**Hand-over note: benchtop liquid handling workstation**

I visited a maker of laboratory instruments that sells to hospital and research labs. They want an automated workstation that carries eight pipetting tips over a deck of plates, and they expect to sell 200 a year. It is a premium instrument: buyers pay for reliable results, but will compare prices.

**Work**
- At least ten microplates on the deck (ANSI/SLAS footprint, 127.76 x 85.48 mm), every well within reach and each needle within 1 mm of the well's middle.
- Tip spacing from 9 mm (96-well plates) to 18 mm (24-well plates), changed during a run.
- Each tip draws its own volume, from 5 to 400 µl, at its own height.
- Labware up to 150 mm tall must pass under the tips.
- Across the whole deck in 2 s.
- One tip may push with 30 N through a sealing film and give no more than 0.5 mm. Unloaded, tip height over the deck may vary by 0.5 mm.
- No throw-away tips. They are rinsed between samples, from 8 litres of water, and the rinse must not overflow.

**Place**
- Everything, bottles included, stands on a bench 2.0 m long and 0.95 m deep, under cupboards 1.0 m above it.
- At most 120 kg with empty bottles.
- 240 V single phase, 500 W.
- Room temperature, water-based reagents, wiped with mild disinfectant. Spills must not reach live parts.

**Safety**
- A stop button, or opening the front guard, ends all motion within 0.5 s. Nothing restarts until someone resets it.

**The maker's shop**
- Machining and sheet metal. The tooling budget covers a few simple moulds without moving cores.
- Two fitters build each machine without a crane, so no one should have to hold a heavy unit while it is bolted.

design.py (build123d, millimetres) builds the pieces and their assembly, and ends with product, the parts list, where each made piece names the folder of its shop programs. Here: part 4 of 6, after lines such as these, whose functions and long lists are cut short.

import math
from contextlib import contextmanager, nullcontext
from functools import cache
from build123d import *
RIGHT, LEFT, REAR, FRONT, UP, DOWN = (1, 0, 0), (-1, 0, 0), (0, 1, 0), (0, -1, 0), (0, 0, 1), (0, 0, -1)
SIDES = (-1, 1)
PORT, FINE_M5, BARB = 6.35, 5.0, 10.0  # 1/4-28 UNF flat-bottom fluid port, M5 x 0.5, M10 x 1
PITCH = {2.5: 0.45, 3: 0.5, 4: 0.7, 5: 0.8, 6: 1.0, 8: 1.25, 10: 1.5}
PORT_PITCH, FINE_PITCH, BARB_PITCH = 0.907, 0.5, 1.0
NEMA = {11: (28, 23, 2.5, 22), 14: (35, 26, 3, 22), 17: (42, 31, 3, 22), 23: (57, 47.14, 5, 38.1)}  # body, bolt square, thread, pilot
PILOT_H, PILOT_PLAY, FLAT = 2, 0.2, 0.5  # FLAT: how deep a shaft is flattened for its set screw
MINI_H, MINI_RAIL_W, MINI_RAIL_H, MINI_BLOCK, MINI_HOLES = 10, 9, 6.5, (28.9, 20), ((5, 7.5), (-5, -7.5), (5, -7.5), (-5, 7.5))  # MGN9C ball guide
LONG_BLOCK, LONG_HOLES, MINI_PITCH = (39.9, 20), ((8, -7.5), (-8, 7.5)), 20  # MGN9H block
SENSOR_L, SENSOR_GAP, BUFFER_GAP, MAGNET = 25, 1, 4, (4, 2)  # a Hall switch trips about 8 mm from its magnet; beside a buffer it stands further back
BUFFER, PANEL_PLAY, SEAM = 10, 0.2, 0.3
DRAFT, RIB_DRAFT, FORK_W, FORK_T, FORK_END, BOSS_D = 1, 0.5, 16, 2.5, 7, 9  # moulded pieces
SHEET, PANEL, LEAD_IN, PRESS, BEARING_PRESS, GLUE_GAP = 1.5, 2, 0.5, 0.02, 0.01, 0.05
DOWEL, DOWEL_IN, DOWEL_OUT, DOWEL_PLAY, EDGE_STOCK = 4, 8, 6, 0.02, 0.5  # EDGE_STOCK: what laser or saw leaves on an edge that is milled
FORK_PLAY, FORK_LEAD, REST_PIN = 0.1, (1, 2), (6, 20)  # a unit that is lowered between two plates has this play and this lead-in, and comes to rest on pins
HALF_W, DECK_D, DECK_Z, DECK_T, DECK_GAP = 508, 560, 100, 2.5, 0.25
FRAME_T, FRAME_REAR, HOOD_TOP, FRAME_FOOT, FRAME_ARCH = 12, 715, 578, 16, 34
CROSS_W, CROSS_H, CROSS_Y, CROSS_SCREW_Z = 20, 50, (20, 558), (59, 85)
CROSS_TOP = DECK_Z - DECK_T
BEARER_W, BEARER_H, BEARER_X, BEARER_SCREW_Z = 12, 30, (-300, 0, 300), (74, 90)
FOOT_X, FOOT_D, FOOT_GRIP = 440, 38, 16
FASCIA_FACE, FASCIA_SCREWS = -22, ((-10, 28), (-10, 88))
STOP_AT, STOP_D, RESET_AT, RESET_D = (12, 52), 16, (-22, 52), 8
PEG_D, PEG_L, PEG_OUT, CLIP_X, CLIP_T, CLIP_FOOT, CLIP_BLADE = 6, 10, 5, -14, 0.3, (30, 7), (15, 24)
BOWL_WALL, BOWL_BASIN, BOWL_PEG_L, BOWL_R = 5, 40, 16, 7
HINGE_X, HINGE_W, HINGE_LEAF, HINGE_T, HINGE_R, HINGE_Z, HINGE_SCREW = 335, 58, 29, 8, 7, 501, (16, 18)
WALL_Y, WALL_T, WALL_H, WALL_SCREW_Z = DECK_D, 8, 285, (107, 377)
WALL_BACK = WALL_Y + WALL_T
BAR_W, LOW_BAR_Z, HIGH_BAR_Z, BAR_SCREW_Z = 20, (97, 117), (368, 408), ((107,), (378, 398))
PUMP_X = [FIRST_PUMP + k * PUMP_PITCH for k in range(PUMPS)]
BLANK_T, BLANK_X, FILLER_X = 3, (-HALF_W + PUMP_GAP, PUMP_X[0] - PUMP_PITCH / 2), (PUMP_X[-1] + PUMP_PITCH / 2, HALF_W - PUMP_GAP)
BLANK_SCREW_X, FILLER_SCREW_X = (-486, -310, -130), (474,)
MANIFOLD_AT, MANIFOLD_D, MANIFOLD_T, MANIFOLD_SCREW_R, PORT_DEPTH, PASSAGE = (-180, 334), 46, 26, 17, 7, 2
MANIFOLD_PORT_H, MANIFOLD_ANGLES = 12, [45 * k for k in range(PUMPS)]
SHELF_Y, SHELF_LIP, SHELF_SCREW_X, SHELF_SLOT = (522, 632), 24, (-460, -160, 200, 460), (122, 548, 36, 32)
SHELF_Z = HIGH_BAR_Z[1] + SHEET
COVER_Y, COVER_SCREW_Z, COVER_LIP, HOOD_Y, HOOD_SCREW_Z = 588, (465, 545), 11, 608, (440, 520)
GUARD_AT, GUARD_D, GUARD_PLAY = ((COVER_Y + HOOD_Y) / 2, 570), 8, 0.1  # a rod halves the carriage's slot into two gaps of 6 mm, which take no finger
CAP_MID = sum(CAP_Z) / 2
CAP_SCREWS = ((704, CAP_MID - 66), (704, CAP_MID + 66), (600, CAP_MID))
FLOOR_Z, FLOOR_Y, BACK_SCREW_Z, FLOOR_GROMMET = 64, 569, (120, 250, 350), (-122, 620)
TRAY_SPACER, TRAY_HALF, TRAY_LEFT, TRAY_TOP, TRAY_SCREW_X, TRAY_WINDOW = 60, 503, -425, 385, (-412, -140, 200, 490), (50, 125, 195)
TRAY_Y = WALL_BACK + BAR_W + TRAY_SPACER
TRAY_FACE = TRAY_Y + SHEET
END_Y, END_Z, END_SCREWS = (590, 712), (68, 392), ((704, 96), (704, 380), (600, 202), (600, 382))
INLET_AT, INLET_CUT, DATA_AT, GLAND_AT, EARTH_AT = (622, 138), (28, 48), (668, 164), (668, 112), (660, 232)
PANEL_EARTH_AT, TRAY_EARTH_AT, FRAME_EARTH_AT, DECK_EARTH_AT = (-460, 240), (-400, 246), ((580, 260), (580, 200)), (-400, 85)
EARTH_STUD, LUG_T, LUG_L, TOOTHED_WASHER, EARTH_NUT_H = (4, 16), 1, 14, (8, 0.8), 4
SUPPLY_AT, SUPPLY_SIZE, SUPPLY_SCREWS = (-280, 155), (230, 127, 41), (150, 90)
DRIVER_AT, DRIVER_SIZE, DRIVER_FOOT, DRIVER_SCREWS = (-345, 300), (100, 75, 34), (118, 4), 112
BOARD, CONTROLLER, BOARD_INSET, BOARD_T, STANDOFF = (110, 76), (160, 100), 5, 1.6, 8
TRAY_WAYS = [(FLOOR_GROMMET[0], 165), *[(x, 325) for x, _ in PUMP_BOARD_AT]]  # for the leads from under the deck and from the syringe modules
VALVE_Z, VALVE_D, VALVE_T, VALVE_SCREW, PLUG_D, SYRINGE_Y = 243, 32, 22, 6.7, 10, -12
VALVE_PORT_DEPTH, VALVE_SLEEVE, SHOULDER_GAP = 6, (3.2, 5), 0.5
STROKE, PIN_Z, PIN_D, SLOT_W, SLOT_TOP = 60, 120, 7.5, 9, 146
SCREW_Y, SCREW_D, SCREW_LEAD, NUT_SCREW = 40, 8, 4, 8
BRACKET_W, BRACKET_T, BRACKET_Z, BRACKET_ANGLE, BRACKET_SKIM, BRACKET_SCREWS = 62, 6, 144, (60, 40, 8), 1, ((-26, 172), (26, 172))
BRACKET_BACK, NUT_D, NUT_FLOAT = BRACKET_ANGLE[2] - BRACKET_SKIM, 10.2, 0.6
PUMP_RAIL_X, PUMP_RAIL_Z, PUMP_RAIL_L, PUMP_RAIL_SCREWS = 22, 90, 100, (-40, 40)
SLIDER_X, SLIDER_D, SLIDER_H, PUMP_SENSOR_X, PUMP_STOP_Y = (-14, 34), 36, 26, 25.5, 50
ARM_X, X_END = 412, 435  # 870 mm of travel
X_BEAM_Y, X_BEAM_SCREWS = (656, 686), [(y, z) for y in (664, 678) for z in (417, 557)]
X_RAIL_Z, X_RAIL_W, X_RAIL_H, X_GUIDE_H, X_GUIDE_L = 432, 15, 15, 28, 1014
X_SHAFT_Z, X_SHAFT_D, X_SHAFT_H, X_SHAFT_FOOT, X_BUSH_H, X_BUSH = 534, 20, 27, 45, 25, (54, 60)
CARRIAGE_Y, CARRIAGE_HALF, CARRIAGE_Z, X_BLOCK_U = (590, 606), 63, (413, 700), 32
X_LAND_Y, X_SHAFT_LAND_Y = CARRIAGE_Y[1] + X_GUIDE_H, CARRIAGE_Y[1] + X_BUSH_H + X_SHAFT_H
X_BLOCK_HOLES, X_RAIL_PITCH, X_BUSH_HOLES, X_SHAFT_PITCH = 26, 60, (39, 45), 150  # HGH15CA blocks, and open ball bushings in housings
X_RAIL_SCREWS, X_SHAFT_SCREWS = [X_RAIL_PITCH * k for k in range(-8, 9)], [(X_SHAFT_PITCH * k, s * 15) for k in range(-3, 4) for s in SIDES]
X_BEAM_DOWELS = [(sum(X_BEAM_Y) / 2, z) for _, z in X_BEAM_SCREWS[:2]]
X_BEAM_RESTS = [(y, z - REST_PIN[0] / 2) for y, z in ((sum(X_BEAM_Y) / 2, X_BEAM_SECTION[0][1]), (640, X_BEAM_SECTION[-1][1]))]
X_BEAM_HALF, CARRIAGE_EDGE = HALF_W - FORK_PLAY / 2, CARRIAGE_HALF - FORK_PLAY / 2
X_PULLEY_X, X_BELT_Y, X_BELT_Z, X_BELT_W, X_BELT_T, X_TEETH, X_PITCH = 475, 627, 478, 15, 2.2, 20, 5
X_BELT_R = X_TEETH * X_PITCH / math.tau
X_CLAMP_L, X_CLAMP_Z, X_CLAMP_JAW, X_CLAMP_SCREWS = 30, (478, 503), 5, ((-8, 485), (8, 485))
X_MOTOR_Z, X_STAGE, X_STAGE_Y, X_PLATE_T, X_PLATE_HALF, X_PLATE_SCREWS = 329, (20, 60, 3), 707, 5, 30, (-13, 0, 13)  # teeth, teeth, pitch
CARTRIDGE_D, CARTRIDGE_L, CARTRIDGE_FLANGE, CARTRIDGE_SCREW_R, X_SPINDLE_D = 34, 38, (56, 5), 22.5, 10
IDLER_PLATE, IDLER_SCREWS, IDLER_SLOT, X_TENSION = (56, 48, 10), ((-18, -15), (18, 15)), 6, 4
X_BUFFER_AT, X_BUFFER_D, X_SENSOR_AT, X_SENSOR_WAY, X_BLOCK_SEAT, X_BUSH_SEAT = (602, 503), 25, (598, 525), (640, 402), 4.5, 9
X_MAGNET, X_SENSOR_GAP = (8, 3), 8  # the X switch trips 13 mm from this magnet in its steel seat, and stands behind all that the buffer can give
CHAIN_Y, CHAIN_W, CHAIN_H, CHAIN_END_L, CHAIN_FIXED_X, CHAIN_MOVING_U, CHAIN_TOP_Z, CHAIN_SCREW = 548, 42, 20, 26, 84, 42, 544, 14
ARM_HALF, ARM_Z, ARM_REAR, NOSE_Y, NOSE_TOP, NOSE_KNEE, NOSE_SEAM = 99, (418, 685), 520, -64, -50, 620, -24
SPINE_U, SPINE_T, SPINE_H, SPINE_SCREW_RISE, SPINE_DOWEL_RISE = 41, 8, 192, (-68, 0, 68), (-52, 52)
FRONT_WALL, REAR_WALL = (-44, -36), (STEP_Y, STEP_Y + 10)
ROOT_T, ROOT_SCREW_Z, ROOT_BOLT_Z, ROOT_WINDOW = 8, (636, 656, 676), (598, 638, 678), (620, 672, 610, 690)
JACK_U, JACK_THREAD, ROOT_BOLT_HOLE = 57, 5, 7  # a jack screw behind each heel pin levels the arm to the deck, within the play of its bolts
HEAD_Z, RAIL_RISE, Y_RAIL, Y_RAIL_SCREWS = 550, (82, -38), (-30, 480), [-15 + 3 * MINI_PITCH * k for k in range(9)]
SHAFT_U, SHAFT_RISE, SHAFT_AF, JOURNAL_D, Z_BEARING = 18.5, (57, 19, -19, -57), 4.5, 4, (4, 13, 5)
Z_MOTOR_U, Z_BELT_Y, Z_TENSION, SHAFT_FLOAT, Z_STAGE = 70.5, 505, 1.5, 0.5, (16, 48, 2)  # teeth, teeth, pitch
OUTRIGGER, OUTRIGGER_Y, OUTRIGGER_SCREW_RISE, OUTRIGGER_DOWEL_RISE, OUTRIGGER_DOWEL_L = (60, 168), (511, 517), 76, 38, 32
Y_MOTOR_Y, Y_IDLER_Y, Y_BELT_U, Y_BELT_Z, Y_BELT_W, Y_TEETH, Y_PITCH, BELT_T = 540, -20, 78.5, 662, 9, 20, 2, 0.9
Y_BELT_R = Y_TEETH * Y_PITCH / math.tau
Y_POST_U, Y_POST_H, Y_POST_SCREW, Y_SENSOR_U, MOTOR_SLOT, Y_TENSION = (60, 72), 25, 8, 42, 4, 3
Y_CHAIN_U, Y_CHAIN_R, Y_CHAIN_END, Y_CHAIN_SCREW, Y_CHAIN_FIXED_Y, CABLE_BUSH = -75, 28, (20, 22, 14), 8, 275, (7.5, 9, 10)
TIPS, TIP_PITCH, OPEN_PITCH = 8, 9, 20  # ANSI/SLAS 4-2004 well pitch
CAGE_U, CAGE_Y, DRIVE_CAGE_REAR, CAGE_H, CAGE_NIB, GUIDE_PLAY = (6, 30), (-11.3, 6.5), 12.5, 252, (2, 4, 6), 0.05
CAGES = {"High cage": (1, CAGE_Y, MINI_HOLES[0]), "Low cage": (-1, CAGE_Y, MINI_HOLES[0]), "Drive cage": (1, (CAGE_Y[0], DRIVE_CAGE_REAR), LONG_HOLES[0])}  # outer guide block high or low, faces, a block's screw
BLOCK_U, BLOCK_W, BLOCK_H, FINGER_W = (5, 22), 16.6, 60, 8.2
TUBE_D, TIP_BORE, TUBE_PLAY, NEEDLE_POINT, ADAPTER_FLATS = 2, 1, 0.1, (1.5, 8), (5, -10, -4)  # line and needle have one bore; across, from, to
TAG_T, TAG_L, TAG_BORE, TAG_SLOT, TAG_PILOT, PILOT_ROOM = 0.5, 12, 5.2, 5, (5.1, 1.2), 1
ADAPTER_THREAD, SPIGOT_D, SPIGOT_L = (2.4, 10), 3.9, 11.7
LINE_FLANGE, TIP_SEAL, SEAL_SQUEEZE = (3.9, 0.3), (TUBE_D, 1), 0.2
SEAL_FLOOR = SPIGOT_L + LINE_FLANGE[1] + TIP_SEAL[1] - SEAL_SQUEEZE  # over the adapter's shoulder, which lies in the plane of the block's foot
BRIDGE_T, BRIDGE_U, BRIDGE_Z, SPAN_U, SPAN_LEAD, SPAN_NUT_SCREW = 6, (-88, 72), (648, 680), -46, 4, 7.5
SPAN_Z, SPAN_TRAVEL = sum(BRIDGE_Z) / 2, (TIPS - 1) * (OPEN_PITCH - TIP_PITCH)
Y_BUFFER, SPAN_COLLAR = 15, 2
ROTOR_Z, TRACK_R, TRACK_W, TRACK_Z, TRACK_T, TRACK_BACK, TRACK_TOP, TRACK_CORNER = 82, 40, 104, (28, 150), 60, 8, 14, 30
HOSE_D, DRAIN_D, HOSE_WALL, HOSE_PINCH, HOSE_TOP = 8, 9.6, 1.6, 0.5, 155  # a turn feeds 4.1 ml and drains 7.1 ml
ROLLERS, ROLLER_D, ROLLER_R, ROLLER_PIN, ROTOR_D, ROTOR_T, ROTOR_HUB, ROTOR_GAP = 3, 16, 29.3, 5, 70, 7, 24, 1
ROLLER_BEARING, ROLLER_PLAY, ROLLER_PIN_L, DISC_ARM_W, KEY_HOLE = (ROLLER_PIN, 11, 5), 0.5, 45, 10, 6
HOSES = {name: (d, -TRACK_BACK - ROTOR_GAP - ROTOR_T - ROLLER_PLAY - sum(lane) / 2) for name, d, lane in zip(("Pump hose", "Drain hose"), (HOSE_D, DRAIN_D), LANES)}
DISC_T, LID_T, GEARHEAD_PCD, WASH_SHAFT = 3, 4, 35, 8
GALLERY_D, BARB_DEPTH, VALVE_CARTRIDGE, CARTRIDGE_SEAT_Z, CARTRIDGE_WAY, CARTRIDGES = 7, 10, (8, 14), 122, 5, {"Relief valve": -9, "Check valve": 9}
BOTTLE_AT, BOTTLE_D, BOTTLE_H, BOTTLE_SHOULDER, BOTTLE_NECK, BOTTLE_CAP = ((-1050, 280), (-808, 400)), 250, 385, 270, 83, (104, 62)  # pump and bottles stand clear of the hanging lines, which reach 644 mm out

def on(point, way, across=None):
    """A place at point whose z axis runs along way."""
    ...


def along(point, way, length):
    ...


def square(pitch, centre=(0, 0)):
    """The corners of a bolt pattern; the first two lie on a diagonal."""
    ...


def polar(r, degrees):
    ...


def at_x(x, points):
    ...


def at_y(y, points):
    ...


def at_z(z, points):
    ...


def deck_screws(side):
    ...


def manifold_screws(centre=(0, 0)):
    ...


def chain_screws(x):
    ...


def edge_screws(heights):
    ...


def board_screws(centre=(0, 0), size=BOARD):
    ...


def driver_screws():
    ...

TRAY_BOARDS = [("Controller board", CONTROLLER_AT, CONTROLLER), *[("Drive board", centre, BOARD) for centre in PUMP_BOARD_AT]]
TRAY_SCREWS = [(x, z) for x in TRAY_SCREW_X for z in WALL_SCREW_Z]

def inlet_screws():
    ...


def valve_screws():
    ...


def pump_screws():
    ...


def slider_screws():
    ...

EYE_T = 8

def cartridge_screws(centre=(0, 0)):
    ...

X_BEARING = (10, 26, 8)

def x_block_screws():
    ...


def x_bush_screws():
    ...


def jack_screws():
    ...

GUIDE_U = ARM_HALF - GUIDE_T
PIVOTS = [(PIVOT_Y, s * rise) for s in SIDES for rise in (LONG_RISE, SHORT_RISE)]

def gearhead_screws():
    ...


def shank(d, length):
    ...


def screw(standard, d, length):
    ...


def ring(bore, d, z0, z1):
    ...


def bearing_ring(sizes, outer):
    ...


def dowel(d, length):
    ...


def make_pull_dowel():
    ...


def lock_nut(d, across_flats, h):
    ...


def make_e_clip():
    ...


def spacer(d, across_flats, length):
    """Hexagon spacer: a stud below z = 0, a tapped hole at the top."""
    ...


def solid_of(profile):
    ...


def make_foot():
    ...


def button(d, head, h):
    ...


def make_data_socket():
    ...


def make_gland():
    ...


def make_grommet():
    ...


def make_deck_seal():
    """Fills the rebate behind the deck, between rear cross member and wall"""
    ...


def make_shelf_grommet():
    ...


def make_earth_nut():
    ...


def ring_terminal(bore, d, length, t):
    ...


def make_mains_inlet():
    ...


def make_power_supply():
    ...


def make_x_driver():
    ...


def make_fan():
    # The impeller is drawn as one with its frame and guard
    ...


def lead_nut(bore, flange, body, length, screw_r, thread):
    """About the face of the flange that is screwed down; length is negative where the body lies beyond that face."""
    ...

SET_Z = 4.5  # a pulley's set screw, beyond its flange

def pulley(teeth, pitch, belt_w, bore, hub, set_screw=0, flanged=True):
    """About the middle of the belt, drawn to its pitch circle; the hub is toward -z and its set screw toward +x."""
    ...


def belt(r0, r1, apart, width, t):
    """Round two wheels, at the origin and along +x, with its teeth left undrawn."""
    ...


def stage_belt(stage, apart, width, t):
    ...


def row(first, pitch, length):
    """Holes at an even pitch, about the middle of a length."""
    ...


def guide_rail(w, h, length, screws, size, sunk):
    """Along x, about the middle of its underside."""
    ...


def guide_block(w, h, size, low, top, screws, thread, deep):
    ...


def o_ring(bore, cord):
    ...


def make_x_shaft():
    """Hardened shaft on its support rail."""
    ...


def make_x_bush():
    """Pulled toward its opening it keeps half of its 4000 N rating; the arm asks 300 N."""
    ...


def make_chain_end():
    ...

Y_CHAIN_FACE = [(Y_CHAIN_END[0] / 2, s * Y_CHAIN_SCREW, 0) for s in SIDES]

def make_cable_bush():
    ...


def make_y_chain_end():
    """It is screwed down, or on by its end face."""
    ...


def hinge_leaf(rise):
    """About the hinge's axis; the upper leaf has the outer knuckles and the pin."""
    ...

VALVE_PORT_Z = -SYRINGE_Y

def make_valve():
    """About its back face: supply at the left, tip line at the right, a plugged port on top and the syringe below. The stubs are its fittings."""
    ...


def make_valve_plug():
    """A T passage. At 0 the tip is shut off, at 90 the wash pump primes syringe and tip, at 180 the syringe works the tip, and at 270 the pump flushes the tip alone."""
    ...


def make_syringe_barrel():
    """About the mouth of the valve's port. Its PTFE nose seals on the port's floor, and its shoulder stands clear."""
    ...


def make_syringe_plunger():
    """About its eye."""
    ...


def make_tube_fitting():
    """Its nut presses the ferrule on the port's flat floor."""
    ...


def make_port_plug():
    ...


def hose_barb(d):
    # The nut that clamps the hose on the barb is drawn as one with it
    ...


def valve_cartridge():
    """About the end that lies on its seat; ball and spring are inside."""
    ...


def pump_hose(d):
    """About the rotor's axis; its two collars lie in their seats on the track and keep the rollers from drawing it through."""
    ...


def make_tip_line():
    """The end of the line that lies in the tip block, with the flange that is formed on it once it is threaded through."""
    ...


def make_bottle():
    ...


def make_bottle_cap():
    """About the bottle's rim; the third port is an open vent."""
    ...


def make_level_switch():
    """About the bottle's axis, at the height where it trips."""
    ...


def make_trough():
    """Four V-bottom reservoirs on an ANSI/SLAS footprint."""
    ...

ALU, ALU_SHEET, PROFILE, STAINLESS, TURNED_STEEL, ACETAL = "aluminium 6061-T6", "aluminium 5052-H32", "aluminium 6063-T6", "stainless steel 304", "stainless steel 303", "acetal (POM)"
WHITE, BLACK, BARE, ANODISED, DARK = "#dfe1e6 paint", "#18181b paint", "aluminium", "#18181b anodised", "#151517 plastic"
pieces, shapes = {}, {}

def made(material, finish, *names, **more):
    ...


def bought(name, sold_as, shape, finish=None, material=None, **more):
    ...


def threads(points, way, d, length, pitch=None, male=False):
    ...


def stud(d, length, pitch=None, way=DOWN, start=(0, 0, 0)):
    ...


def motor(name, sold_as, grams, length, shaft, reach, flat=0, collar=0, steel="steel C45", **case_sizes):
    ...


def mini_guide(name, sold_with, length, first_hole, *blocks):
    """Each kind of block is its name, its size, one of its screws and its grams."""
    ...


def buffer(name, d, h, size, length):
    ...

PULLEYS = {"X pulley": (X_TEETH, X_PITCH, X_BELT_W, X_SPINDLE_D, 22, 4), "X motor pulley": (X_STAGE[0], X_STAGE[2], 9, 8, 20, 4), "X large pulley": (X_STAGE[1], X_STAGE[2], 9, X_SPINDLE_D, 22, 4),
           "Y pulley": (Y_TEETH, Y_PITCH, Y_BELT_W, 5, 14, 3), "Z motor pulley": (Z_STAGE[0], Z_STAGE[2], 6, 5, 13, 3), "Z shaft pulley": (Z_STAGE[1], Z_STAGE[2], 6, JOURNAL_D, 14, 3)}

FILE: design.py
X_IDLER_CORE, Y_IDLER_CORE = X_BEAM_Y[0] - IDLER_PLATE[2] - X_BELT_Y, Y_BELT_U - Y_POST_U[1]
SPAN_FACE = CAGE_Y[1] + BRIDGE_T
SPAN_NUT_Y = CAGE_Y[0] - (TIPS - 1) * TIP_PITCH
FORK_GRIP = FORK_T + 0.17
TOWER_SPACER = ARM_HALF - CARRIAGE_HALF - ROOT_T

made(ALU, WHITE, "Side frame", "Gusset", "Rear bulkhead")
made(PROFILE, WHITE, "Fascia", "Front beam")
made(ALU_SHEET, WHITE, "Filler panel", "Shelf", "Beam cover", "Beam hood", "Rear panel", "End plate", "Inlet plate", "Left arm cover", "Right arm cover", "Left arm skirt", "Right arm skirt", "Nose cover",
     "Tower cover", "Wash chassis", "Wash cover", "Wash side", "Level stand")
made("PA12", WHITE, "Front cap")
made("ABS", WHITE, "Beam cap", "Tower cowl", "Wash cowl")
made(ALU, BARE, "Cross member", "Deck bearer", "Lower wall bar", "Upper wall bar", "Motor bracket", "Plunger slider", "Bearing cartridge", "X motor plate", "Idler plate")
made("mild steel S235", "zinc steel", "X carriage")
made(ALU, BARE, "Spine plate", "Front bulkhead", "Outrigger", "Root plate", "Idler post", "Head bridge", "Nut plate", "Pump rotor", "Rotor disc")
made(PROFILE, BARE, "X beam")
made(ALU_SHEET, BARE, "Chain hanger", "Chain tray", "Electronics tray")
made(ALU, ANODISED, "Tile", "Pump plate")
made(ALU, ANODISED, *CAGES, threads=threads(at_x(CAGE_U[0], PIVOTS), RIGHT, 3, 8))
made(TURNED_STEEL, BLACK, "Rack")
made(ALU_SHEET, BLACK, "Blank panel")
made(STAINLESS, "stainless steel", "Left deck plate", "Right deck plate", "Guard rod")
made(TURNED_STEEL, "stainless steel", "Drive pin", "X spindle", "Z shaft", "Pump roller")
made("phosphor bronze", "bronze", "Span link", "End link", "Long link", "Long end link", "Pinion bush")
made("stainless steel 420", "stainless steel", "Link pin")
made("stainless steel 420", "stainless steel", "Pivot pin", threads=stud(3, 6.2, way=UP, start=(0, 0, CAGE_U[0] + 1)))
made("stainless steel 316", BLACK, "Tip adapter", threads=stud(5, ADAPTER_THREAD[1] - ADAPTER_THREAD[0], way=UP, start=(0, 0, ADAPTER_THREAD[0])))
made("stainless steel 316", "stainless steel", "Needle")
made("brass C360", "brass", "Pinion")
made(ACETAL, DARK, "Manifold", "Left lead guide", "Right lead guide", "Rack cap", "Pump track")
made("PPSU", DARK, "Tip block", threads=threads([(0, 0, TAG_T + PILOT_ROOM - BLOCK_H)], UP, 5, SEAL_FLOOR - TAG_T - PILOT_ROOM - 2 * PITCH[5]))
made("stainless spring steel 301", "stainless steel", "Tile clip", flexible=True)
made("PP", "#e6e2c8 plastic", "Wash bowl", "Bypass block")
made("PA12", DARK, "X belt clamp", "Y belt clamp")
made("PC", "clear", "Shield", "Shield foot")
made("acrylic", "clear", "Pump lid", "Window strip", "Window corner")
made("FR4", "green", "Drive board", "Level board", "Controller board")

motor("X motor", "stepper motor NEMA 23 with encoder, 24 V 2.8 A 1.2 N m", (680, 220), 76, 8, 27, flat=20, nema=23)
motor("Y motor", "stepper motor NEMA 17, 24 V 1.2 A 0.45 N m", (230, 60), 40, 5, 28, flat=20, nema=17)
motor("Z motor", "stepper motor NEMA 14 with index switch, 24 V 0.8 A 0.14 N m", (130, 35), 34, 5, 28, flat=20, nema=14)
motor("Span motor", "stepper motor NEMA 11 with lead screw 5 x 4, nut and index switch, 24 V 0.7 A", (90, 45), 32, 5, SPAN_FACE - SPAN_NUT_Y + SPAN_TRAVEL + SPAN_COLLAR, collar=SPAN_COLLAR, nema=11)
motor("Plunger motor", "stepper motor NEMA 17 with lead screw 8 x 4 and nut, 24 V 1 A", (190, 90), 34, SCREW_D, STROKE + 45, nema=17)
motor("Valve motor", "geared stepper motor 25 mm with index switch, 24 V 0.3 A 0.3 N m", (70, 20), 46, 4, WALL_T + 6, flat=7, steel=TURNED_STEEL, round_d=25, pilot=8, screws=[(x, z - VALVE_Z) for x, z in valve_screws()])
motor("Wash motor", "planetary gear motor 42 mm, 24 V 35 W 300 rpm", (560, 190), 110, WASH_SHAFT, 28, flat=15, round_d=42, pilot=25, thread=4, screws=[(x, z - ROTOR_Z) for x, z in gearhead_screws()])
bought("Span nut", pieces["Span motor"]["bought"], lambda: lead_nut(5, 20, 8, 12, SPAN_NUT_SCREW, 2.5), "brass", "phosphor bronze", threads=threads([(s * SPAN_NUT_SCREW, 0, 0) for s in SIDES], UP, 2.5, 3.5))
bought("Plunger nut", pieces["Plunger motor"]["bought"], lambda: lead_nut(SCREW_D, 22, NUT_D, -11, NUT_SCREW, 3), "brass", "phosphor bronze", threads=threads([(s * NUT_SCREW, 0, 0) for s in SIDES], UP, 3, 3.5))
for name, (teeth, pitch, width, bore, hub, size) in PULLEYS.items():
    flanged = name != "Z shaft pulley"  # a Z belt is laid round the motor's pulley, and pushed on to this one from the end
    bought(name, f"timing pulley {teeth} teeth, {pitch} mm pitch, {width} wide, bore {bore}{'' if flanged else ', without flanges'}", lambda sizes=(*PULLEYS[name], flanged): pulley(*sizes), BARE, ALU,
           threads=threads([(bore / 2, 0, -width / 2 - 0.5 - SET_Z)], RIGHT, size, (hub - bore) / 2))
bought("X idler", "idler pulley on ball bearings, 32 x 17", lambda: pulley(X_TEETH, X_PITCH, X_BELT_W, 12.04, 0), BARE, ALU)
bought("X idler core", pieces["X idler"]["bought"], lambda: solid_of([(4.1, -X_IDLER_CORE), (8, -X_IDLER_CORE), (8, -9.1), (6, -9.1), (6, 9.1), (8, 9.1), (8, 11.5), (4.1, 11.5)]), "steel", "steel C45")
bought("Y idler", "idler pulley on ball bearings, 13 x 10", lambda: pulley(Y_TEETH, Y_PITCH, Y_BELT_W, 7.04, 0), BARE, ALU)
bought("Y idler core", pieces["Y idler"]["bought"], lambda: solid_of([(2.6, -Y_IDLER_CORE), (4.5, -Y_IDLER_CORE), (4.5, -6.1), (3.5, -6.1), (3.5, 6.1), (4.5, 6.1), (4.5, 7.5), (2.6, 7.5)]), "steel", "steel C45")

bought("X belt", "timing belt HTD 2000-5M, 15 wide", lambda: belt(X_BELT_R, X_BELT_R, 2 * X_PULLEY_X, X_BELT_W, X_BELT_T), "black rubber", "rubber")
bought("X motor belt", "timing belt HTD 420-3M, 9 wide", lambda: stage_belt(X_STAGE, X_BELT_Z - X_MOTOR_Z, 9, 1.3), "black rubber", "rubber")
bought("Y belt", "timing belt GT2 1160, 9 wide", lambda: belt(Y_BELT_R, Y_BELT_R, Y_MOTOR_Y - Y_IDLER_Y, Y_BELT_W, BELT_T), "black rubber", "rubber")
bought("Z belt", "timing belt GT2 170, 6 wide", lambda: stage_belt(Z_STAGE, Z_MOTOR_U - SHAFT_U, 6, BELT_T), "black rubber", "rubber")
bought("X rail", f"ball guide HGR15 x {X_GUIDE_L} with HGH15CA blocks", lambda: guide_rail(15, X_RAIL_H, X_GUIDE_L, row(X_RAIL_SCREWS[0], X_RAIL_PITCH, X_GUIDE_L), 4, 5.3), "steel", "bearing steel 100Cr6")
bought("X block", pieces["X rail"]["bought"], lambda: guide_block(15, X_RAIL_H, (61.4, 34), 4.3, X_GUIDE_H, square(X_BLOCK_HOLES), 4, 5), "steel", "bearing steel 100Cr6", grams=180,
       threads=threads(at_z(X_GUIDE_H, square(X_BLOCK_HOLES)), DOWN, 4, 5))
bought("X shaft", f"supported shaft 20 x {X_GUIDE_L} with self-aligning open ball bushings in housings, 4000 N", make_x_shaft, "chrome", "hardened shaft steel", grams=3350)
bought("X bush", pieces["X shaft"]["bought"], make_x_bush, BARE, ALU, grams=300, threads=threads(at_z(X_SHAFT_H + X_BUSH_H, square(X_BUSH_HOLES)), DOWN, 8, 18))
mini_guide("Y", "preloaded MGN9C and MGN9H blocks", Y_RAIL[1] - Y_RAIL[0], Y_RAIL_SCREWS[0] - sum(Y_RAIL) / 2, ("block", MINI_BLOCK, MINI_HOLES[0], 16), ("long block", LONG_BLOCK, LONG_HOLES[0], 26))
mini_guide("Plunger", "MGN9H block", PUMP_RAIL_L, PUMP_RAIL_SCREWS[0], ("block", LONG_BLOCK, LONG_HOLES[0], 26))
for name, number, sizes in (("X bearing", 6000, X_BEARING), ("Z bearing", 624, Z_BEARING), ("Roller bearing", 685, ROLLER_BEARING)):
    bought(f"{name} outer ring", f"BEARING {number}", lambda sizes=sizes: bearing_ring(sizes, True))
    bought(f"{name} inner ring", f"BEARING {number}", lambda sizes=sizes: bearing_ring(sizes, False))
bought("Foot", "levelling foot M10, 38 mm", make_foot, "stainless steel", STAINLESS, threads=stud(10, 40, start=(0, 0, CROSS_TOP - CROSS_H + FOOT_GRIP)))
bought("Rubber foot", "FOOT 20x8", lambda: solid_of([(0, -8), (8.4, -8), (10, 0), (0, 0)]))
buffer("X buffer", X_BUFFER_D, BUFFER, 6, 10)
buffer("Y buffer", Y_BUFFER, Y_BUFFER, 4, 6)
bought("Buffer bush", "rubber bush 10 x 10 on a steel sleeve, bore 4", lambda: ring(4.1, BUFFER, 0, BUFFER), "black rubber", "rubber")
for name, size in (("Magnet", MAGNET), ("X magnet", X_MAGNET)):
    bought(name, "MAGNET {}x{}".format(*size), lambda size=size: solid_of([(0, 0), (size[0] / 2, 0), (size[0] / 2, size[1]), (0, size[1])]))
bought("Sensor", "Hall switch M5 x 0.5, 24 V PNP", lambda: solid_of([(0, 0), (2.2, 0), (2.5, 0.3), (2.5, SENSOR_L), (0, SENSOR_L)]), "stainless steel", STAINLESS, threads=stud(5, SENSOR_L, FINE_PITCH, UP))
bought("Stop button", "latching stop button 16 mm, 24 V 3 A, IP67 with potted leads", lambda: button(STOP_D, 19, 7), "#b0202e plastic", "PA6", threads=stud(STOP_D, 14, 1))
bought("Reset button", "push button 8 mm, 24 V 1 A, IP67 with potted leads", lambda: button(RESET_D, 11, 4), DARK, "PA6", threads=stud(RESET_D, 14, 0.75))
bought("Data socket", "USB panel socket 16 mm", make_data_socket, DARK, "PA6", threads=stud(STOP_D, 18, 1))
bought("Gland", "GLAND M12", make_gland)
bought("Earth lug", "toothed earth ring terminal M4", lambda: ring_terminal(4.3, 9, LUG_L, LUG_T), "tin", "brass C260")
bought("Earth stud", "STUD M{}x{}".format(*EARTH_STUD), lambda: solid_of([(0, 0), (EARTH_STUD[0] / 2, 0), *[(r, -z) for r, z in shank(*EARTH_STUD)[::-1]]]))
bought("Earth nut", "nut M4 with captive toothed lock washer", make_earth_nut, "zinc steel", "cold-heading steel C10C", threads=threads([(0, 0, EARTH_NUT_H)], DOWN, 4, EARTH_NUT_H - TOOTHED_WASHER[1]))
bought("Deck seal", "bead of neutral-cure silicone sealant", make_deck_seal, "#dfe1e6 rubber", "silicone")
bought("Probe tag", "solder tag M5", lambda: ring_terminal(TAG_BORE, 8, TAG_L, TAG_T), "tin", "brass C260")
bought("Tip seal", "ORING {}x{}".format(*TIP_SEAL), lambda: o_ring(*TIP_SEAL), material="rubber FKM", finish="black rubber")
bought("Tip line", f"PTFE tube {TUBE_D} x {TIP_BORE} with a flanged end", make_tip_line, "#c5d2e6 plastic", "PTFE", tube=TUBE_D, flexible=True)
bought("Nut M3", "ISO10511 M3", lambda: lock_nut(3, 5.5, 4))
bought("Nut M4", "ISO4032 M4", lambda: lock_nut(4, 7, 3.2))
bought("Nut M10", "ISO4032 M10", lambda: lock_nut(10, 16, 8.4))
bought("Clinch nut", "CLINCH M3", lambda: solid_of([(1.5, -0.9), (2.1, -0.9), (2.1, 0), (3.15, 0), (3.15, 1.5), (1.5, 1.5)]))
bought("Shelf grommet", "rubber grommet {} x {}".format(*SHELF_SLOT[2:]), make_shelf_grommet, "black rubber", "rubber")
bought("Grommet", "rubber grommet 14 x 10", make_grommet, "black rubber", "rubber")
bought("Cable bush", f"nylon cable bush {CABLE_BUSH[1]} x {BRIDGE_T}", make_cable_bush, DARK, "PA6")
bought("Mains inlet", "IEC C14 inlet with filter, switch and fuse, 240 V 4 A", make_mains_inlet, DARK, "PA6 V0", grams=90)
bought("Power supply", "enclosed power supply 240 V to 24 V 500 W with fan", make_power_supply, BARE, ALU_SHEET, grams=1300, threads=threads(at_z(0, square(SUPPLY_SCREWS)), UP, 4, 5))
bought("X driver", "closed-loop stepper driver 24 V 4 A", make_x_driver, BLACK, ALU, grams=280)
bought("Fan", "fan 120 mm with finger guard, 24 V 2 W", make_fan, DARK, "PBT-GF30", grams=140)
bought("Chain end", "end bracket of cable chain 42 x 20", make_chain_end, DARK, "PA6", threads=threads([(0, s * CHAIN_SCREW, -CHAIN_H / 2) for s in SIDES], UP, 3, CHAIN_H))
bought("Y chain end", "end bracket of cable chain 22 x 14", make_y_chain_end, DARK, "PA6",
       threads=threads([(0, s * Y_CHAIN_SCREW, -Y_CHAIN_END[2] / 2) for s in SIDES], UP, 3, Y_CHAIN_END[2]) + threads(Y_CHAIN_FACE, LEFT, 3, 7))
bought("Hinge leaf", "torque hinge 58 mm, 4 N m", lambda: hinge_leaf(1), DARK, "zinc")
bought("Shield leaf", pieces["Hinge leaf"]["bought"], lambda: hinge_leaf(-1), DARK, "zinc", threads=threads([(s * HINGE_SCREW[0], 0, -HINGE_SCREW[1]) for s in SIDES], REAR, 4, HINGE_T))
bought("Valve", "three-port rotary shear valve with T plug, screw sleeves and 1/4-28 fittings", make_valve, "#ecebe4 plastic", "PTFE",
       threads=threads([(0, -VALVE_D / 2, VALVE_PORT_Z)], REAR, PORT, VALVE_PORT_DEPTH, PORT_PITCH))
bought("Valve plug", pieces["Valve"]["bought"], make_valve_plug, "#ecebe4 plastic", "PTFE")
bought("Valve sleeve", pieces["Valve"]["bought"], lambda: ring(*VALVE_SLEEVE, 0, VALVE_T), "stainless steel", STAINLESS)
bought("Syringe barrel", "glass syringe 500 microlitres, 60 mm stroke", make_syringe_barrel, "clear", "glass", threads=stud(PORT, 5, PORT_PITCH, UP, (0, 0, -SHOULDER_GAP)))
bought("Syringe plunger", pieces["Syringe barrel"]["bought"], make_syringe_plunger, "stainless steel", "stainless steel 316")
bought("Tube fitting", "flangeless fitting 1/4-28 with ferrule, for 2 mm tube", make_tube_fitting, "#ecebe4 plastic", "PP", threads=stud(PORT, PORT_DEPTH - 1, PORT_PITCH))
for barb, (hose, (d, _)) in zip(("Hose barb", "Drain barb"), HOSES.items()):
    bought(barb, f"hose connector M10 x 1 with sealing ring and clamping nut, for {d - 2 * HOSE_WALL:g} mm hose", lambda d=d: hose_barb(d), "#ecebe4 plastic", "PP", threads=stud(BARB, 8, BARB_PITCH))
    bought(hose, f"two-stop peristaltic hose {d - 2 * HOSE_WALL:g} x {HOSE_WALL}", lambda d=d: pump_hose(d), "#d9b77c rubber", "TPE", tube=d)
bought("Port plug", "screw plug M10 x 1 with sealing ring", make_port_plug, "#ecebe4 plastic", "PP", threads=stud(BARB, 8, BARB_PITCH))
for name, opens in zip(CARTRIDGES, (1.5, 0.02)):
    bought(name, f"press-in cartridge check valve {VALVE_CARTRIDGE[0]} mm, opens at {opens} bar", valve_cartridge, "stainless steel", "stainless steel 316")
bought("Bottle", "carboy 10 litres, neck 83B", make_bottle, "#e3dccb plastic", "PP", threads=stud(BOTTLE_NECK, 30, 4, start=(0, 0, BOTTLE_H)))
bought("Bottle cap", "three-port filling and venting closure 83B", make_bottle_cap, "#efece6 plastic", "PP", threads=threads([(0, 0, 0)], DOWN, BOTTLE_NECK, 30, 4))
bought("Level switch", "capacitive level switch with adhesive pad, 24 V PNP", make_level_switch, DARK, "PA6")
bought("Trough", "four-well reagent trough, ANSI/SLAS footprint", make_trough, "#8e9199 plastic", "PP", prop=True)
bought("Peg", f"ISO2338 {PEG_D}x{PEG_L}", lambda: dowel(PEG_D, PEG_L))
bought("Bowl peg", f"stainless grooved pin {PEG_D} x {BOWL_PEG_L}, ISO 8741", lambda: dowel(PEG_D, BOWL_PEG_L), "stainless steel", TURNED_STEEL)
bought("Roller pin", f"ISO2338 {ROLLER_PIN}x{ROLLER_PIN_L}", lambda: dowel(ROLLER_PIN, ROLLER_PIN_L))
bought("Pull dowel", f"hardened pull dowel {DOWEL} x {DOWEL_IN + FRAME_T} with M3 thread, DIN 7979 D", make_pull_dowel, "steel", "bearing steel 100Cr6", threads=threads([(0, 0, DOWEL_IN + FRAME_T)], DOWN, 3, 6))
bought("E clip", "DIN6799 2.3", make_e_clip)
bought("Standoff", f"STANDOFF M3x{STANDOFF}", lambda: ring(3, 4.2, 0, STANDOFF))
bought("Insert M3", "INSERT M3x4", lambda: ring(3, 4, -4, 0))
bought("Insert M4", "INSERT M4x6", lambda: ring(4, 5, -6, 0))
for name, d, pitch, across_flats, h in (("Lock nut M16", 16, 1, 24, 8), ("Lock nut M12", 12, 1.5, 18, 6), ("Lock nut M8", 8, 0.75, 13, 4), ("Lock nut M5", 5, FINE_PITCH, 8, 2.5)):
    bought(name, f"ISO4035 M{d}x{pitch}", lambda sizes=(d, across_flats, h): lock_nut(*sizes))
for name, d, across_flats, length in (("Board spacer", 3, 5.5, STANDOFF), ("Guide spacer", 4, 7, GUIDE_U - SPINE_U - SPINE_T), ("Tower spacer", 4, 7, TOWER_SPACER),
                                      ("Tray spacer", 4, 7, TRAY_SPACER), ("Outrigger spacer", 4, 7, OUTRIGGER_Y[0] - REAR_WALL[1])):
    bought(name, f"hexagon spacer M{d} x {length}, male and female", lambda sizes=(d, across_flats, length): spacer(*sizes), "zinc steel", "free-cutting steel 11SMnPb30",
           threads=stud(d, 6) + threads([(0, 0, length)], DOWN, d, min(length - 2, 10)))


# Assembly, step by step: each call places copies, gives them to a body and notes the way they come in
# Set screws, spacers and screws in metal that moves take medium threadlocker, which no join names

CAP, BUTTON, SUNK, SET = ("Cap screw", "ISO4762"), ("Button screw", "ISO7380"), ("Sunk screw", "ISO10642"), ("Set screw", "ISO4026")
places, bodies, joins, joints, couples, loops, stops, drives, tools = {}, {"frame": []}, [], [], [], [], [], [], []
benches, datums = [[]], [Location()]


def place(piece, spot, body="frame"):
    places.setdefault(piece, []).append(datums[-1] * (spot if isinstance(spot, Location) else Pos(*spot)))
    copy = f"{piece}-{len(places[piece])}"
    bodies.setdefault(body, []).append(copy)
    return copy


def put(copies, way=None, travel=60, **how):
    benches[-1].append({"put": list(copies), **({"from": list(way), "travel": travel} if way else {}), **how})
    return copies


def fit(piece, spot, way=None, travel=60, body="frame", **how):
    return put([place(piece, spot, body)], way, travel, **how)[0]


def fit_all(piece, spots, way, travel=60, body="frame"):
    return put([place(piece, spot, body) for spot in spots], way, travel)


def screws(kind, d, length, points, way, body="frame"):
    """Screws whose heads bear at points and face way."""
    name = f"{kind[0]} M{d}x{length}"
    bought(name, f"{kind[1]} M{d}x{length}", lambda: screw(kind[1], d, length))
    return fit_all(name, [on(p, way) for p in points], way, length + 5, body)


def join(how, copies, other):
    joins.extend([copy, other, how] for copy in copies)


@contextmanager
def aside(name, way=None, travel=60, **how):
    """What is built on a bench of its own, and then comes in as one."""
    benches.append([])
    yield
    steps = benches.pop()
    benches[-1].append({"group": name, "steps": steps})
    put(["@" + name], way, travel, **how)


@contextmanager
def about(point):
    datums.append(datums[-1] * Pos(*point))
    yield
    datums.pop()


def world(point):
    return [round(v, 4) for v in (datums[-1] * Pos(*point)).position]


def joint(name, kind, parent, at, axis, span=None, moves=None, **more):
    joints.append({"name": name, "type": kind, "on": parent, "moves": moves or name, "at": world(at), "axis": list(axis), **({"range": list(span)} if span else {}), **more})


def couple(follows, drive, between, **more):
    couples.append({"follows": follows, "drive": drive, "between": between, **more})


def stop(name, at, *between):
    stops.append({"joint": name, "at": at, "between": list(between)})


def drive(name, by, rated, peak, speed):
    drives.append({"joint": name, "by": list(by[:2]), "rated": rated, "peak": peak, "speed": speed})


def fit_motor(piece, spot, way, travel, body, rotor, *others):
    return put([place(piece, spot, body), place(piece + " rotor", spot, rotor), *others], way, travel)


def fit_pulley(piece, centre, axis, way, body, flat=UP, open_flat=True):
    """With its set screw, which is turned down on the shaft's flat; it comes after the pulley where the flat doesn't run out to the shaft's end."""
    _, _, width, bore, hub, size = PULLEYS[piece]
    length, spot = {3: 4, 4: 6}[size], on(centre, axis, flat)
    with aside(f"{body} {piece}", way, 40) if open_flat else nullcontext():
        wheel = fit(piece, spot, None if open_flat else way, 40, body)
        screws(SET, size, length, [tuple((spot * Pos(bore / 2 - FLAT + length, 0, -width / 2 - 0.5 - SET_Z)).position)], flat, body)
    return wheel


def fit_bearing(name, spot, way, body, shaft_body, seat=None):
    """Without a seat to be pressed into, its outer ring floats."""
    outer, inner = put([place(f"{name} outer ring", spot, body), place(f"{name} inner ring", spot, shaft_body)], way, 20)
    if seat:
        join("press", [outer], seat)
    return inner


def fit_magnet(point, way, piece, body, name="Magnet", size=MAGNET):
    """Flush with a face that looks along way."""
    join("glue", [fit(name, on(along(point, way, -size[1]), way), way, 8, body)], piece)


def fit_dowels(points, way, piece, body, d=DOWEL, deep=DOWEL_IN, out=DOWEL_OUT):
    """Pressed into a face that looks along way."""
    name = f"Dowel {d}x{deep + out}"
    bought(name, f"ISO2338 {d}x{deep + out}", lambda: dowel(d, deep + out))
    join("press", fit_all(name, [on(along(p, way, -deep), way) for p in points], way, deep + out + 5, body), piece)


def fit_sensor(tip, way, nut_at, nut_way, body="frame"):
    """Screwed in until its gap is right, and locked by its nut."""
    fit("Sensor", on(tip, way), nut_way, 30, body)
    fit("Lock nut M5", on(nut_at, nut_way), nut_way, 15, body)


def fit_inserts(size, points, way, piece, body="frame"):
    join("press", fit_all(f"Insert M{size}", [on(p, way) for p in points], way, 12, body), piece)


def fit_through_panel(piece, nut, point, way, wall):
    fit(piece, on(point, way), way, 40)
    inward = tuple(-w for w in way)
    fit(nut, on(along(point, inward, wall), inward), inward, 25)


def lug_tail(way, k):
    """The lugs of one stud fan out: the first hangs down, and the others point to either side."""
    across = REAR if way[0] else RIGHT
    return (DOWN, across, tuple(-w for w in across))[k]


def lug_rise(k):
    """The first lug has a nut to itself."""
    return k * LUG_T + (EARTH_NUT_H if k else 0)


def fit_earth_stud(point, way, wall, panel, leads):
    """Clinched into a panel from outside; on its inner face, which looks along way, each lead has a lug of its own."""
    outward = tuple(-w for w in way)
    join("press", [fit("Earth stud", on(along(point, outward, wall), way), outward, 20)], panel)
    for k in range(leads):
        fit("Earth lug", on(along(point, way, lug_rise(k)), way, lug_tail(way, k)), way, 20)
        if k in (0, leads - 1):
            fit("Earth nut", on(along(point, way, lug_rise(k) + LUG_T), way), way, 20)


def fit_earth_screw(point, way, tail):
    """In a tapped hole; the lug's teeth bite through the coat."""
    fit("Earth lug", on(point, way, tail), way, 15)
    screws(BUTTON, 4, 10, [along(point, way, LUG_T)], way)


def fit_board(piece, spot, way, feet, body):
    fit(piece, spot, way, 30, body)
    screws(CAP, 3, 6, [along(p, way, BOARD_T) for p in feet], way, body)


def assemble_base():
    with aside("deck frame", UP, 50):
        _, rear = [fit("Cross member", (0, y, CROSS_TOP), UP) for y in CROSS_Y]
        fit_all("Deck bearer", [(x, sum(CROSS_Y) / 2, CROSS_TOP) for x in BEARER_X], UP)
        for s, y in zip(SIDES, CROSS_Y):
            screws(BUTTON, 5, 30, [(x, y + s * CROSS_W / 2, z) for x in BEARER_X for z in BEARER_SCREW_Z], (0, s, 0))
        for n, (x, y) in enumerate([(s * FOOT_X, y) for s in SIDES for y in CROSS_Y], 1):
            with aside(f"foot {n}", DOWN, 30):
                fit("Foot", (x, y, 0))
                fit("Nut M10", on((x, y, CROSS_TOP - CROSS_H), DOWN), UP, 30)
        fit_earth_screw(*at_y(CROSS_Y[1] + CROSS_W / 2, [DECK_EARTH_AT]), REAR, LEFT)
    for s in SIDES:
        with aside(f"side frame {s}", (s, 0, 0)):
            frame = fit("Side frame", (s * (HALF_W + FRAME_T / 2), 0, 0))
            fit_dowels(at_x(s * HALF_W, X_BEAM_RESTS), (-s, 0, 0), frame, "frame", REST_PIN[0], FRAME_T, REST_PIN[1] - FRAME_T)
        screws(BUTTON, 6, 25, [(s * (HALF_W + FRAME_T), y, z) for y in CROSS_Y for z in CROSS_SCREW_Z], (s, 0, 0))
    for point in at_x(-HALF_W, FRAME_EARTH_AT):
        fit_earth_screw(point, RIGHT, DOWN)
    with aside("fascia", FRONT, 120):
        fit("Fascia", (0, 0, 0))
        for piece, nut, (x, z) in (("Stop button", "Lock nut M16", STOP_AT), ("Reset button", "Lock nut M8", RESET_AT)):
            fit_through_panel(piece, nut, (x, FASCIA_FACE, z), FRONT, 4)
    for piece, way in (("Lower wall bar", REAR), ("Upper wall bar", FRONT)):
        fit(piece, (0, WALL_BACK, 0), way, 170)
    for s in SIDES:
        screws(BUTTON, 5, 20, at_x(s * (HALF_W + FRAME_T), [*FASCIA_SCREWS, *[(WALL_BACK + BAR_W / 2, z) for bar in BAR_SCREW_Z for z in bar]]), (s, 0, 0))
    for s, piece in zip(SIDES, ("Left deck plate", "Right deck plate")):
        fit(piece, (0, 0, DECK_Z), UP, 20)
        screws(SUNK, 3, 10, at_z(DECK_Z, deck_screws(s)), UP)
    join("glue", [fit("Deck seal", (0, 0, 0), in_place="poured")], rear)

def assemble_pump(n):
    plunger, spindle, valve = f"plunger {n}", f"plunger screw {n}", f"valve {n}"
    rail_at, face, top = (PUMP_RAIL_X, WALL_T, PUMP_RAIL_Z), WALL_T + MINI_H, PIN_Z + SLIDER_H / 2
    plate = fit("Pump plate", (0, 0, 0))
    fit("Plunger rail", on(rail_at, REAR, UP), REAR, 20)
    screws(CAP, 3, 8, [(PUMP_RAIL_X, WALL_T + MINI_RAIL_H - 3.5, PUMP_RAIL_Z + z) for z in PUMP_RAIL_SCREWS], REAR)
    fit("Motor bracket", (0, WALL_T, BRACKET_Z), REAR)
    screws(CAP, 3, 12, at_y(WALL_T + BRACKET_BACK, BRACKET_SCREWS), REAR)
    fit_sensor((PUMP_SENSOR_X, SCREW_Y, top + SENSOR_GAP), UP, (PUMP_SENSOR_X, SCREW_Y, BRACKET_Z), DOWN)
    top_stop, = screws(SET, 4, 20, [(PUMP_SENSOR_X, PUMP_STOP_Y, top + 20)], UP)  # set so that the plunger ends just short of the glass
    fit("Nut M4", on((PUMP_SENSOR_X, PUMP_STOP_Y, BRACKET_Z), DOWN), DOWN, 15)
    nut = place("Plunger nut", (0, SCREW_Y, top), plunger)
    unit = fit_motor("Plunger motor", on((0, SCREW_Y, BRACKET_Z + BRACKET_T), DOWN), UP, 240, "frame", spindle, nut)
    screws(CAP, 3, 10, at_z(BRACKET_Z, square(NEMA[17][1], (0, SCREW_Y))[:2]), DOWN)
    fit("Plunger block", on((PUMP_RAIL_X, WALL_T, PIN_Z), REAR, UP), DOWN, 100, plunger)
    with aside(f"slider {n}", DOWN, 100):
        slider = fit("Plunger slider", (0, face, PIN_Z), body=plunger)
        fit_magnet((PUMP_SENSOR_X, SCREW_Y, top), UP, slider, plunger)
    screws(CAP, 3, 10, [(x, face + 7.5, PIN_Z + z) for x, z in slider_screws()], REAR, plunger)
    screws(CAP, 3, 30, [(s * NUT_SCREW, SCREW_Y, PIN_Z - SLIDER_H / 2) for s in SIDES], DOWN, plunger)
    valve_at = on((0, 0, VALVE_Z), FRONT)
    turner = fit_motor("Valve motor", Pos(0, WALL_T, 0) * valve_at, REAR, 30, "frame", valve)
    put([place("Valve", valve_at), place("Valve plug", valve_at, valve), *[place("Valve sleeve", on(p, FRONT)) for p in at_y(0, valve_screws())]], FRONT, 20)
    screws(CAP, 3, 35, at_y(-VALVE_T, valve_screws()), FRONT)
    put([place("Syringe barrel", (0, SYRINGE_Y, VALVE_Z - VALVE_D / 2)), place("Syringe plunger", (0, SYRINGE_Y, PIN_Z), plunger)], DOWN, 20)
    pin = fit("Drive pin", on((0, face, PIN_Z), FRONT), body=plunger, path=[[0, 0, -12], [0, -40, 0]])
    screws(CAP, 3, 40, [(0, SYRINGE_Y - EYE_T / 2, PIN_Z)], FRONT, plunger)
    joint(plunger, "slide", "frame", (PUMP_RAIL_X, face, PIN_Z), DOWN, (0, STROKE))
    joint(spindle, "hinge", "frame", (0, SCREW_Y, BRACKET_Z + 20), UP)
    joint(valve, "hinge", "frame", (0, 0, VALVE_Z), FRONT, (0, 270))
    couple(spindle, plunger, [unit[1], nut], ratio=360 / SCREW_LEAD, unit=True)
    stop(plunger, 0, slider, top_stop)
    stop(plunger, STROKE, pin, plate)
    drive(plunger, unit, 90, 150, 60)
    drive(valve, turner, 0.2, 0.3, 300)


def assemble_wall():
    for n, x in enumerate(PUMP_X, 1):
        with about((x, WALL_Y, DECK_Z)):
            with aside(f"syringe module {n}", FRONT, 90):
                assemble_pump(n)
            screws(SUNK, 3, 16, at_y(0, pump_screws()), FRONT)
    face = WALL_BACK - BLANK_T
    for piece, xs in (("Blank panel", BLANK_SCREW_X), ("Filler panel", FILLER_SCREW_X)):
        fit(piece, (0, WALL_BACK, 0), FRONT, 30)
        screws(BUTTON, 3, 10, [(x, face, z) for x in xs for z in WALL_SCREW_Z], FRONT)
    with about((MANIFOLD_AT[0], face, MANIFOLD_AT[1])):
        with aside("manifold", FRONT, 40):
            fit("Manifold", on((0, 0, 0), FRONT))
            fit("Hose barb", on((0, -MANIFOLD_T, 0), FRONT), FRONT, 20)
            for way in [(x, 0, z) for x, z in (polar(1, a) for a in MANIFOLD_ANGLES)]:
                fit("Tube fitting", on(along((0, -MANIFOLD_PORT_H, 0), way, MANIFOLD_D / 2), way, REAR), way, 15)
        screws(CAP, 3, 30, at_y(-MANIFOLD_T, manifold_screws()), FRONT)
    with aside("shelf", FRONT, 130):
        shelf = fit("Shelf", (0, 0, SHELF_Z))
        join("snap", [fit("Shelf grommet", (*SHELF_SLOT[:2], SHELF_Z), UP, 10)], shelf)
        fit("Chain end", (CHAIN_FIXED_X, CHAIN_Y, SHELF_Z + CHAIN_H / 2), UP, 20)
        screws(BUTTON, 3, 8, at_z(SHELF_Z - SHEET, chain_screws(CHAIN_FIXED_X)), DOWN)
    screws(BUTTON, 4, 10, [(x, WALL_BACK + BAR_W / 2, SHELF_Z) for x in SHELF_SCREW_X], UP)


def fit_beam_cap(side):
    """Its front screw stands in the carriage's way, and has a low head."""
    outward, inward = (side, 0, 0), (-side, 0, 0)
    with aside(f"beam cap {side}", outward, 30):
        cap = fit("Beam cap", Pos(side * (HALF_W + FRAME_T), 0, CAP_MID) * Rot(0, 90 - 90 * side, 0))
        fit_inserts(4, at_x(side * (HALF_W + FRAME_T), CAP_SCREWS), inward, cap)
    for points in (CAP_SCREWS[:2], CAP_SCREWS[2:]):
        screws(BUTTON, 4, 20, at_x(side * HALF_W, points), inward)


def assemble_x_axis():
    face, back = X_BEAM_Y
    drive_at, idler_at = (-X_PULLEY_X, X_BELT_Y, X_BELT_Z), (X_PULLEY_X, X_BELT_Y, X_BELT_Z)
    with aside("X beam", UP, 200):
        beam = fit("X beam", (0, 0, 0))
        fit("X rail", on((0, X_LAND_Y, X_RAIL_Z), FRONT), FRONT, 30)
        screws(CAP, 4, 16, [(x, X_LAND_Y - X_RAIL_H + 5.3, X_RAIL_Z) for x in X_RAIL_SCREWS], FRONT)
        fit("X shaft", on((0, X_SHAFT_LAND_Y, X_SHAFT_Z), FRONT), FRONT, 50)
        screws(CAP, 5, 12, [(x, X_SHAFT_LAND_Y - 5, X_SHAFT_Z + z) for x, z in X_SHAFT_SCREWS], FRONT)
        for s in SIDES:
            fit("X block", on((ARM_X + s * X_BLOCK_U, X_LAND_Y, X_RAIL_Z), FRONT), RIGHT, 180, "arm")
            fit("X bush", on((ARM_X + s * X_BLOCK_U, X_SHAFT_LAND_Y, X_SHAFT_Z), FRONT), RIGHT, 180, "arm")
        with about((-X_PULLEY_X, face, X_BELT_Z)):
            with aside("X spindle", FRONT, 80):
                cartridge = fit("Bearing cartridge", on((0, 0, 0), REAR))
                rings = [fit_bearing("X bearing", on((0, -CARTRIDGE_FLANGE[1], 0), REAR), FRONT, "frame", "x pulley", cartridge)]
                spindle = fit("X spindle", on((0, 0, 0), REAR, UP), REAR, 90, "x pulley")
                rings.append(fit_bearing("X bearing", on((0, CARTRIDGE_L - CARTRIDGE_FLANGE[1], 0), FRONT), REAR, "frame", "x pulley", cartridge))
                join("press", rings, spindle)
            screws(CAP, 4, 12, at_y(-CARTRIDGE_FLANGE[1], cartridge_screws()), FRONT)
        wheel = fit_pulley("X pulley", drive_at, FRONT, FRONT, "x pulley")
        fit("Idler plate", (X_PULLEY_X, face, X_BELT_Z), FRONT)
        screws(CAP, 5, 16, [(X_PULLEY_X + x, face - IDLER_PLATE[2], X_BELT_Z + z) for x, z in IDLER_SCREWS], FRONT)
        idler, _ = put([place("X idler", on(idler_at, FRONT), "x idler"), place("X idler core", on(idler_at, FRONT))], FRONT)
        screws(CAP, 8, 40, [along(idler_at, FRONT, 11.5)], FRONT)
        long_belt = fit("X belt", on(drive_at, FRONT), in_place="wound")
    buffers = []
    for s in SIDES:
        outward, inward = (s, 0, 0), (-s, 0, 0)
        join("press", fit_all("Pull dowel", [on(p, outward) for p in at_x(s * (X_BEAM_HALF - DOWEL_IN), X_BEAM_DOWELS)], outward, 25), beam)
        screws(BUTTON, 5, 20, at_x(s * (HALF_W + FRAME_T), X_BEAM_SCREWS), outward)
        buffers.append(fit("X buffer", on((s * HALF_W, *X_BUFFER_AT), inward), inward, 8))
    fit_sensor((-X_END - CARRIAGE_HALF - X_SENSOR_GAP, *X_SENSOR_AT), LEFT, (-HALF_W - FRAME_T, *X_SENSOR_AT), LEFT)
    fit_beam_cap(1)
    with about((ARM_X, CARRIAGE_Y[0], 0)):
        t = CARRIAGE_Y[1] - CARRIAGE_Y[0]
        with aside("X carriage", path=[[0, -40, 0], [0, 0, 300]]):
            carriage = fit("X carriage", (0, 0, 0), body="arm")
            fit_magnet((-CARRIAGE_EDGE, X_SENSOR_AT[0] - CARRIAGE_Y[0], X_SENSOR_AT[1]), LEFT, carriage, "arm", "X magnet", X_MAGNET)
            with aside("X belt clamp", REAR, 20):
                clamp = fit("X belt clamp", (0, t, 0), body="arm")
                fit_inserts(4, at_y(t, X_CLAMP_SCREWS), FRONT, clamp, "arm")
            screws(CAP, 4, 16, at_y(X_BLOCK_SEAT, X_CLAMP_SCREWS), FRONT, "arm")
            screws(SET, JACK_THREAD, t, at_y(t, jack_screws()), REAR, "arm")
        screws(CAP, 4, 16, at_y(X_BLOCK_SEAT, x_block_screws()), FRONT, "arm")
        screws(CAP, 8, 20, at_y(X_BUSH_SEAT, x_bush_screws()), FRONT, "arm")
    fit("Guard rod", (0, *GUARD_AT), LEFT, 1060)
    screws(SET, 4, 6, at_y(COVER_Y, edge_screws(GUARD_AT[1:])), FRONT)
    fit_beam_cap(-1)
    with aside("inlet plate", path=[[30, 0, 0], [0, 140, 0]]):
        plate = fit("Inlet plate", (-HALF_W, 0, 0))
        fit("Mains inlet", on((-HALF_W, *INLET_AT), LEFT), LEFT)
        screws(BUTTON, 3, 10, at_x(-HALF_W - 3, inlet_screws()), LEFT)
        fit_all("Nut M3", [on(p, RIGHT, UP) for p in at_x(PANEL - HALF_W, inlet_screws())], RIGHT, 10)
        fit_through_panel("Data socket", "Lock nut M16", (-HALF_W, *DATA_AT), LEFT, PANEL)
        fit_through_panel("Gland", "Lock nut M12", (-HALF_W, *GLAND_AT), LEFT, PANEL)
        fit_earth_stud((PANEL - HALF_W, *EARTH_AT), RIGHT, PANEL, plate, 3)
    fit("End plate", (HALF_W - PANEL, 0, 0), REAR, 140)
    for s in SIDES:
        screws(BUTTON, 4, 10, at_x(s * (HALF_W - PANEL), END_SCREWS), (-s, 0, 0))
    motor_at = (-X_PULLEY_X, back, X_MOTOR_Z)
    with aside("X motor", path=[[10, 0, 0], [0, 120, 0]]):
        fit("X motor plate", motor_at)
        unit = fit_motor("X motor", on(motor_at, REAR, UP), FRONT, 40, "frame", "x motor")
        screws(CAP, 5, 12, at_y(back + X_PLATE_T, square(NEMA[23][1], (-X_PULLEY_X, X_MOTOR_Z))), REAR)
    screws(CAP, 4, 12, [(x - X_PULLEY_X, back + X_PLATE_T, X_BEAM_SCREWS[0][1]) for x in X_PLATE_SCREWS], REAR)
    small = fit_pulley("X motor pulley", (-X_PULLEY_X, X_STAGE_Y, X_MOTOR_Z), REAR, REAR, "x motor")
    large = fit_pulley("X large pulley", (-X_PULLEY_X, X_STAGE_Y, X_BELT_Z), REAR, REAR, "x pulley")
    short_belt = fit("X motor belt", on((-X_PULLEY_X, X_STAGE_Y, X_MOTOR_Z), REAR, UP), in_place="wound")
    fit("Beam cover", (0, COVER_Y, 0), UP, 300)
    screws(BUTTON, 4, 10, at_y(COVER_Y - SHEET, edge_screws(COVER_SCREW_Z)), FRONT)
    fit("Beam hood", (0, FRAME_REAR, 0), REAR, 130)
    screws(BUTTON, 4, 10, at_y(FRAME_REAR + SHEET, edge_screws(HOOD_SCREW_Z)), REAR)
    joint("x", "slide", "frame", (ARM_X, X_BELT_Y, X_BELT_Z), RIGHT, (-X_END - ARM_X, X_END - ARM_X), "arm", after=lifts(0))
    joint("x pulley", "hinge", "frame", (-X_PULLEY_X, sum(X_BEAM_Y) / 2, X_BELT_Z), REAR)
    joint("x idler", "hinge", "frame", idler_at, REAR)
    joint("x motor", "hinge", "frame", motor_at, REAR)
    couple("x pulley", "x", [wheel, clamp], belt=long_belt, ratio=360 / (X_TEETH * X_PITCH))
    couple("x idler", "x pulley", [idler, wheel], belt=long_belt)
    couple("x motor", "x pulley", [small, large], belt=short_belt)
    for s, end in zip(SIDES, buffers):
        stop("x", s * X_END - ARM_X, carriage, end)  # at full speed a buffer gives 5 mm, and nothing hard meets within 7.5
    drive("x", unit, 120, 200, 600)


def on_tray(centre, y=TRAY_FACE):
    return on((centre[0], y, centre[1]), REAR, LEFT)


def assemble_electronics():
    face = TRAY_Y + STANDOFF
    fit_all("Tray spacer", [on(p, REAR) for p in at_y(TRAY_Y - TRAY_SPACER, TRAY_SCREWS)], REAR, 15)
    with aside("electronics tray", REAR, 170):
        tray = fit("Electronics tray", (0, 0, 0))
        join("snap", [fit("Grommet", (*FLOOR_GROMMET, FLOOR_Z), UP, 10), *fit_all("Shelf grommet", [on_tray(way) for way in TRAY_WAYS], REAR, 10)], tray)
        fit_earth_stud(*at_y(TRAY_FACE, [TRAY_EARTH_AT]), REAR, SHEET, tray, 3)
        for piece, centre in (("Power supply", SUPPLY_AT), ("X driver", DRIVER_AT)):
            fit(piece, on_tray(centre), REAR)
        screws(BUTTON, 4, 6, at_y(TRAY_Y, square(SUPPLY_SCREWS, SUPPLY_AT)), FRONT)
        screws(BUTTON, 4, 10, at_y(TRAY_Y, driver_screws()), FRONT)
        fit_all("Nut M4", [on(p, REAR) for p in at_y(TRAY_FACE + DRIVER_FOOT[1], driver_screws())], REAR, 10)
        for piece, centre, size in TRAY_BOARDS:
            join("press", fit_all("Standoff", [on(p, REAR) for p in at_y(TRAY_Y, board_screws(centre, size))], FRONT, 12), tray)
            fit_board(piece, on_tray(centre, face), REAR, at_y(face, board_screws(centre, size)), "frame")
    screws(BUTTON, 4, 8, at_y(TRAY_FACE, TRAY_SCREWS), REAR)


def close_bay():
    """Once every lead is plugged in."""
    with aside("rear panel", REAR, 80):
        panel = fit("Rear panel", (0, FRAME_REAR, 0))
        fit_earth_stud(*at_y(FRAME_REAR, [PANEL_EARTH_AT]), FRONT, SHEET, panel, 1)
    screws(BUTTON, 4, 10, at_y(FRAME_REAR + SHEET, edge_screws(BACK_SCREW_Z)), REAR)
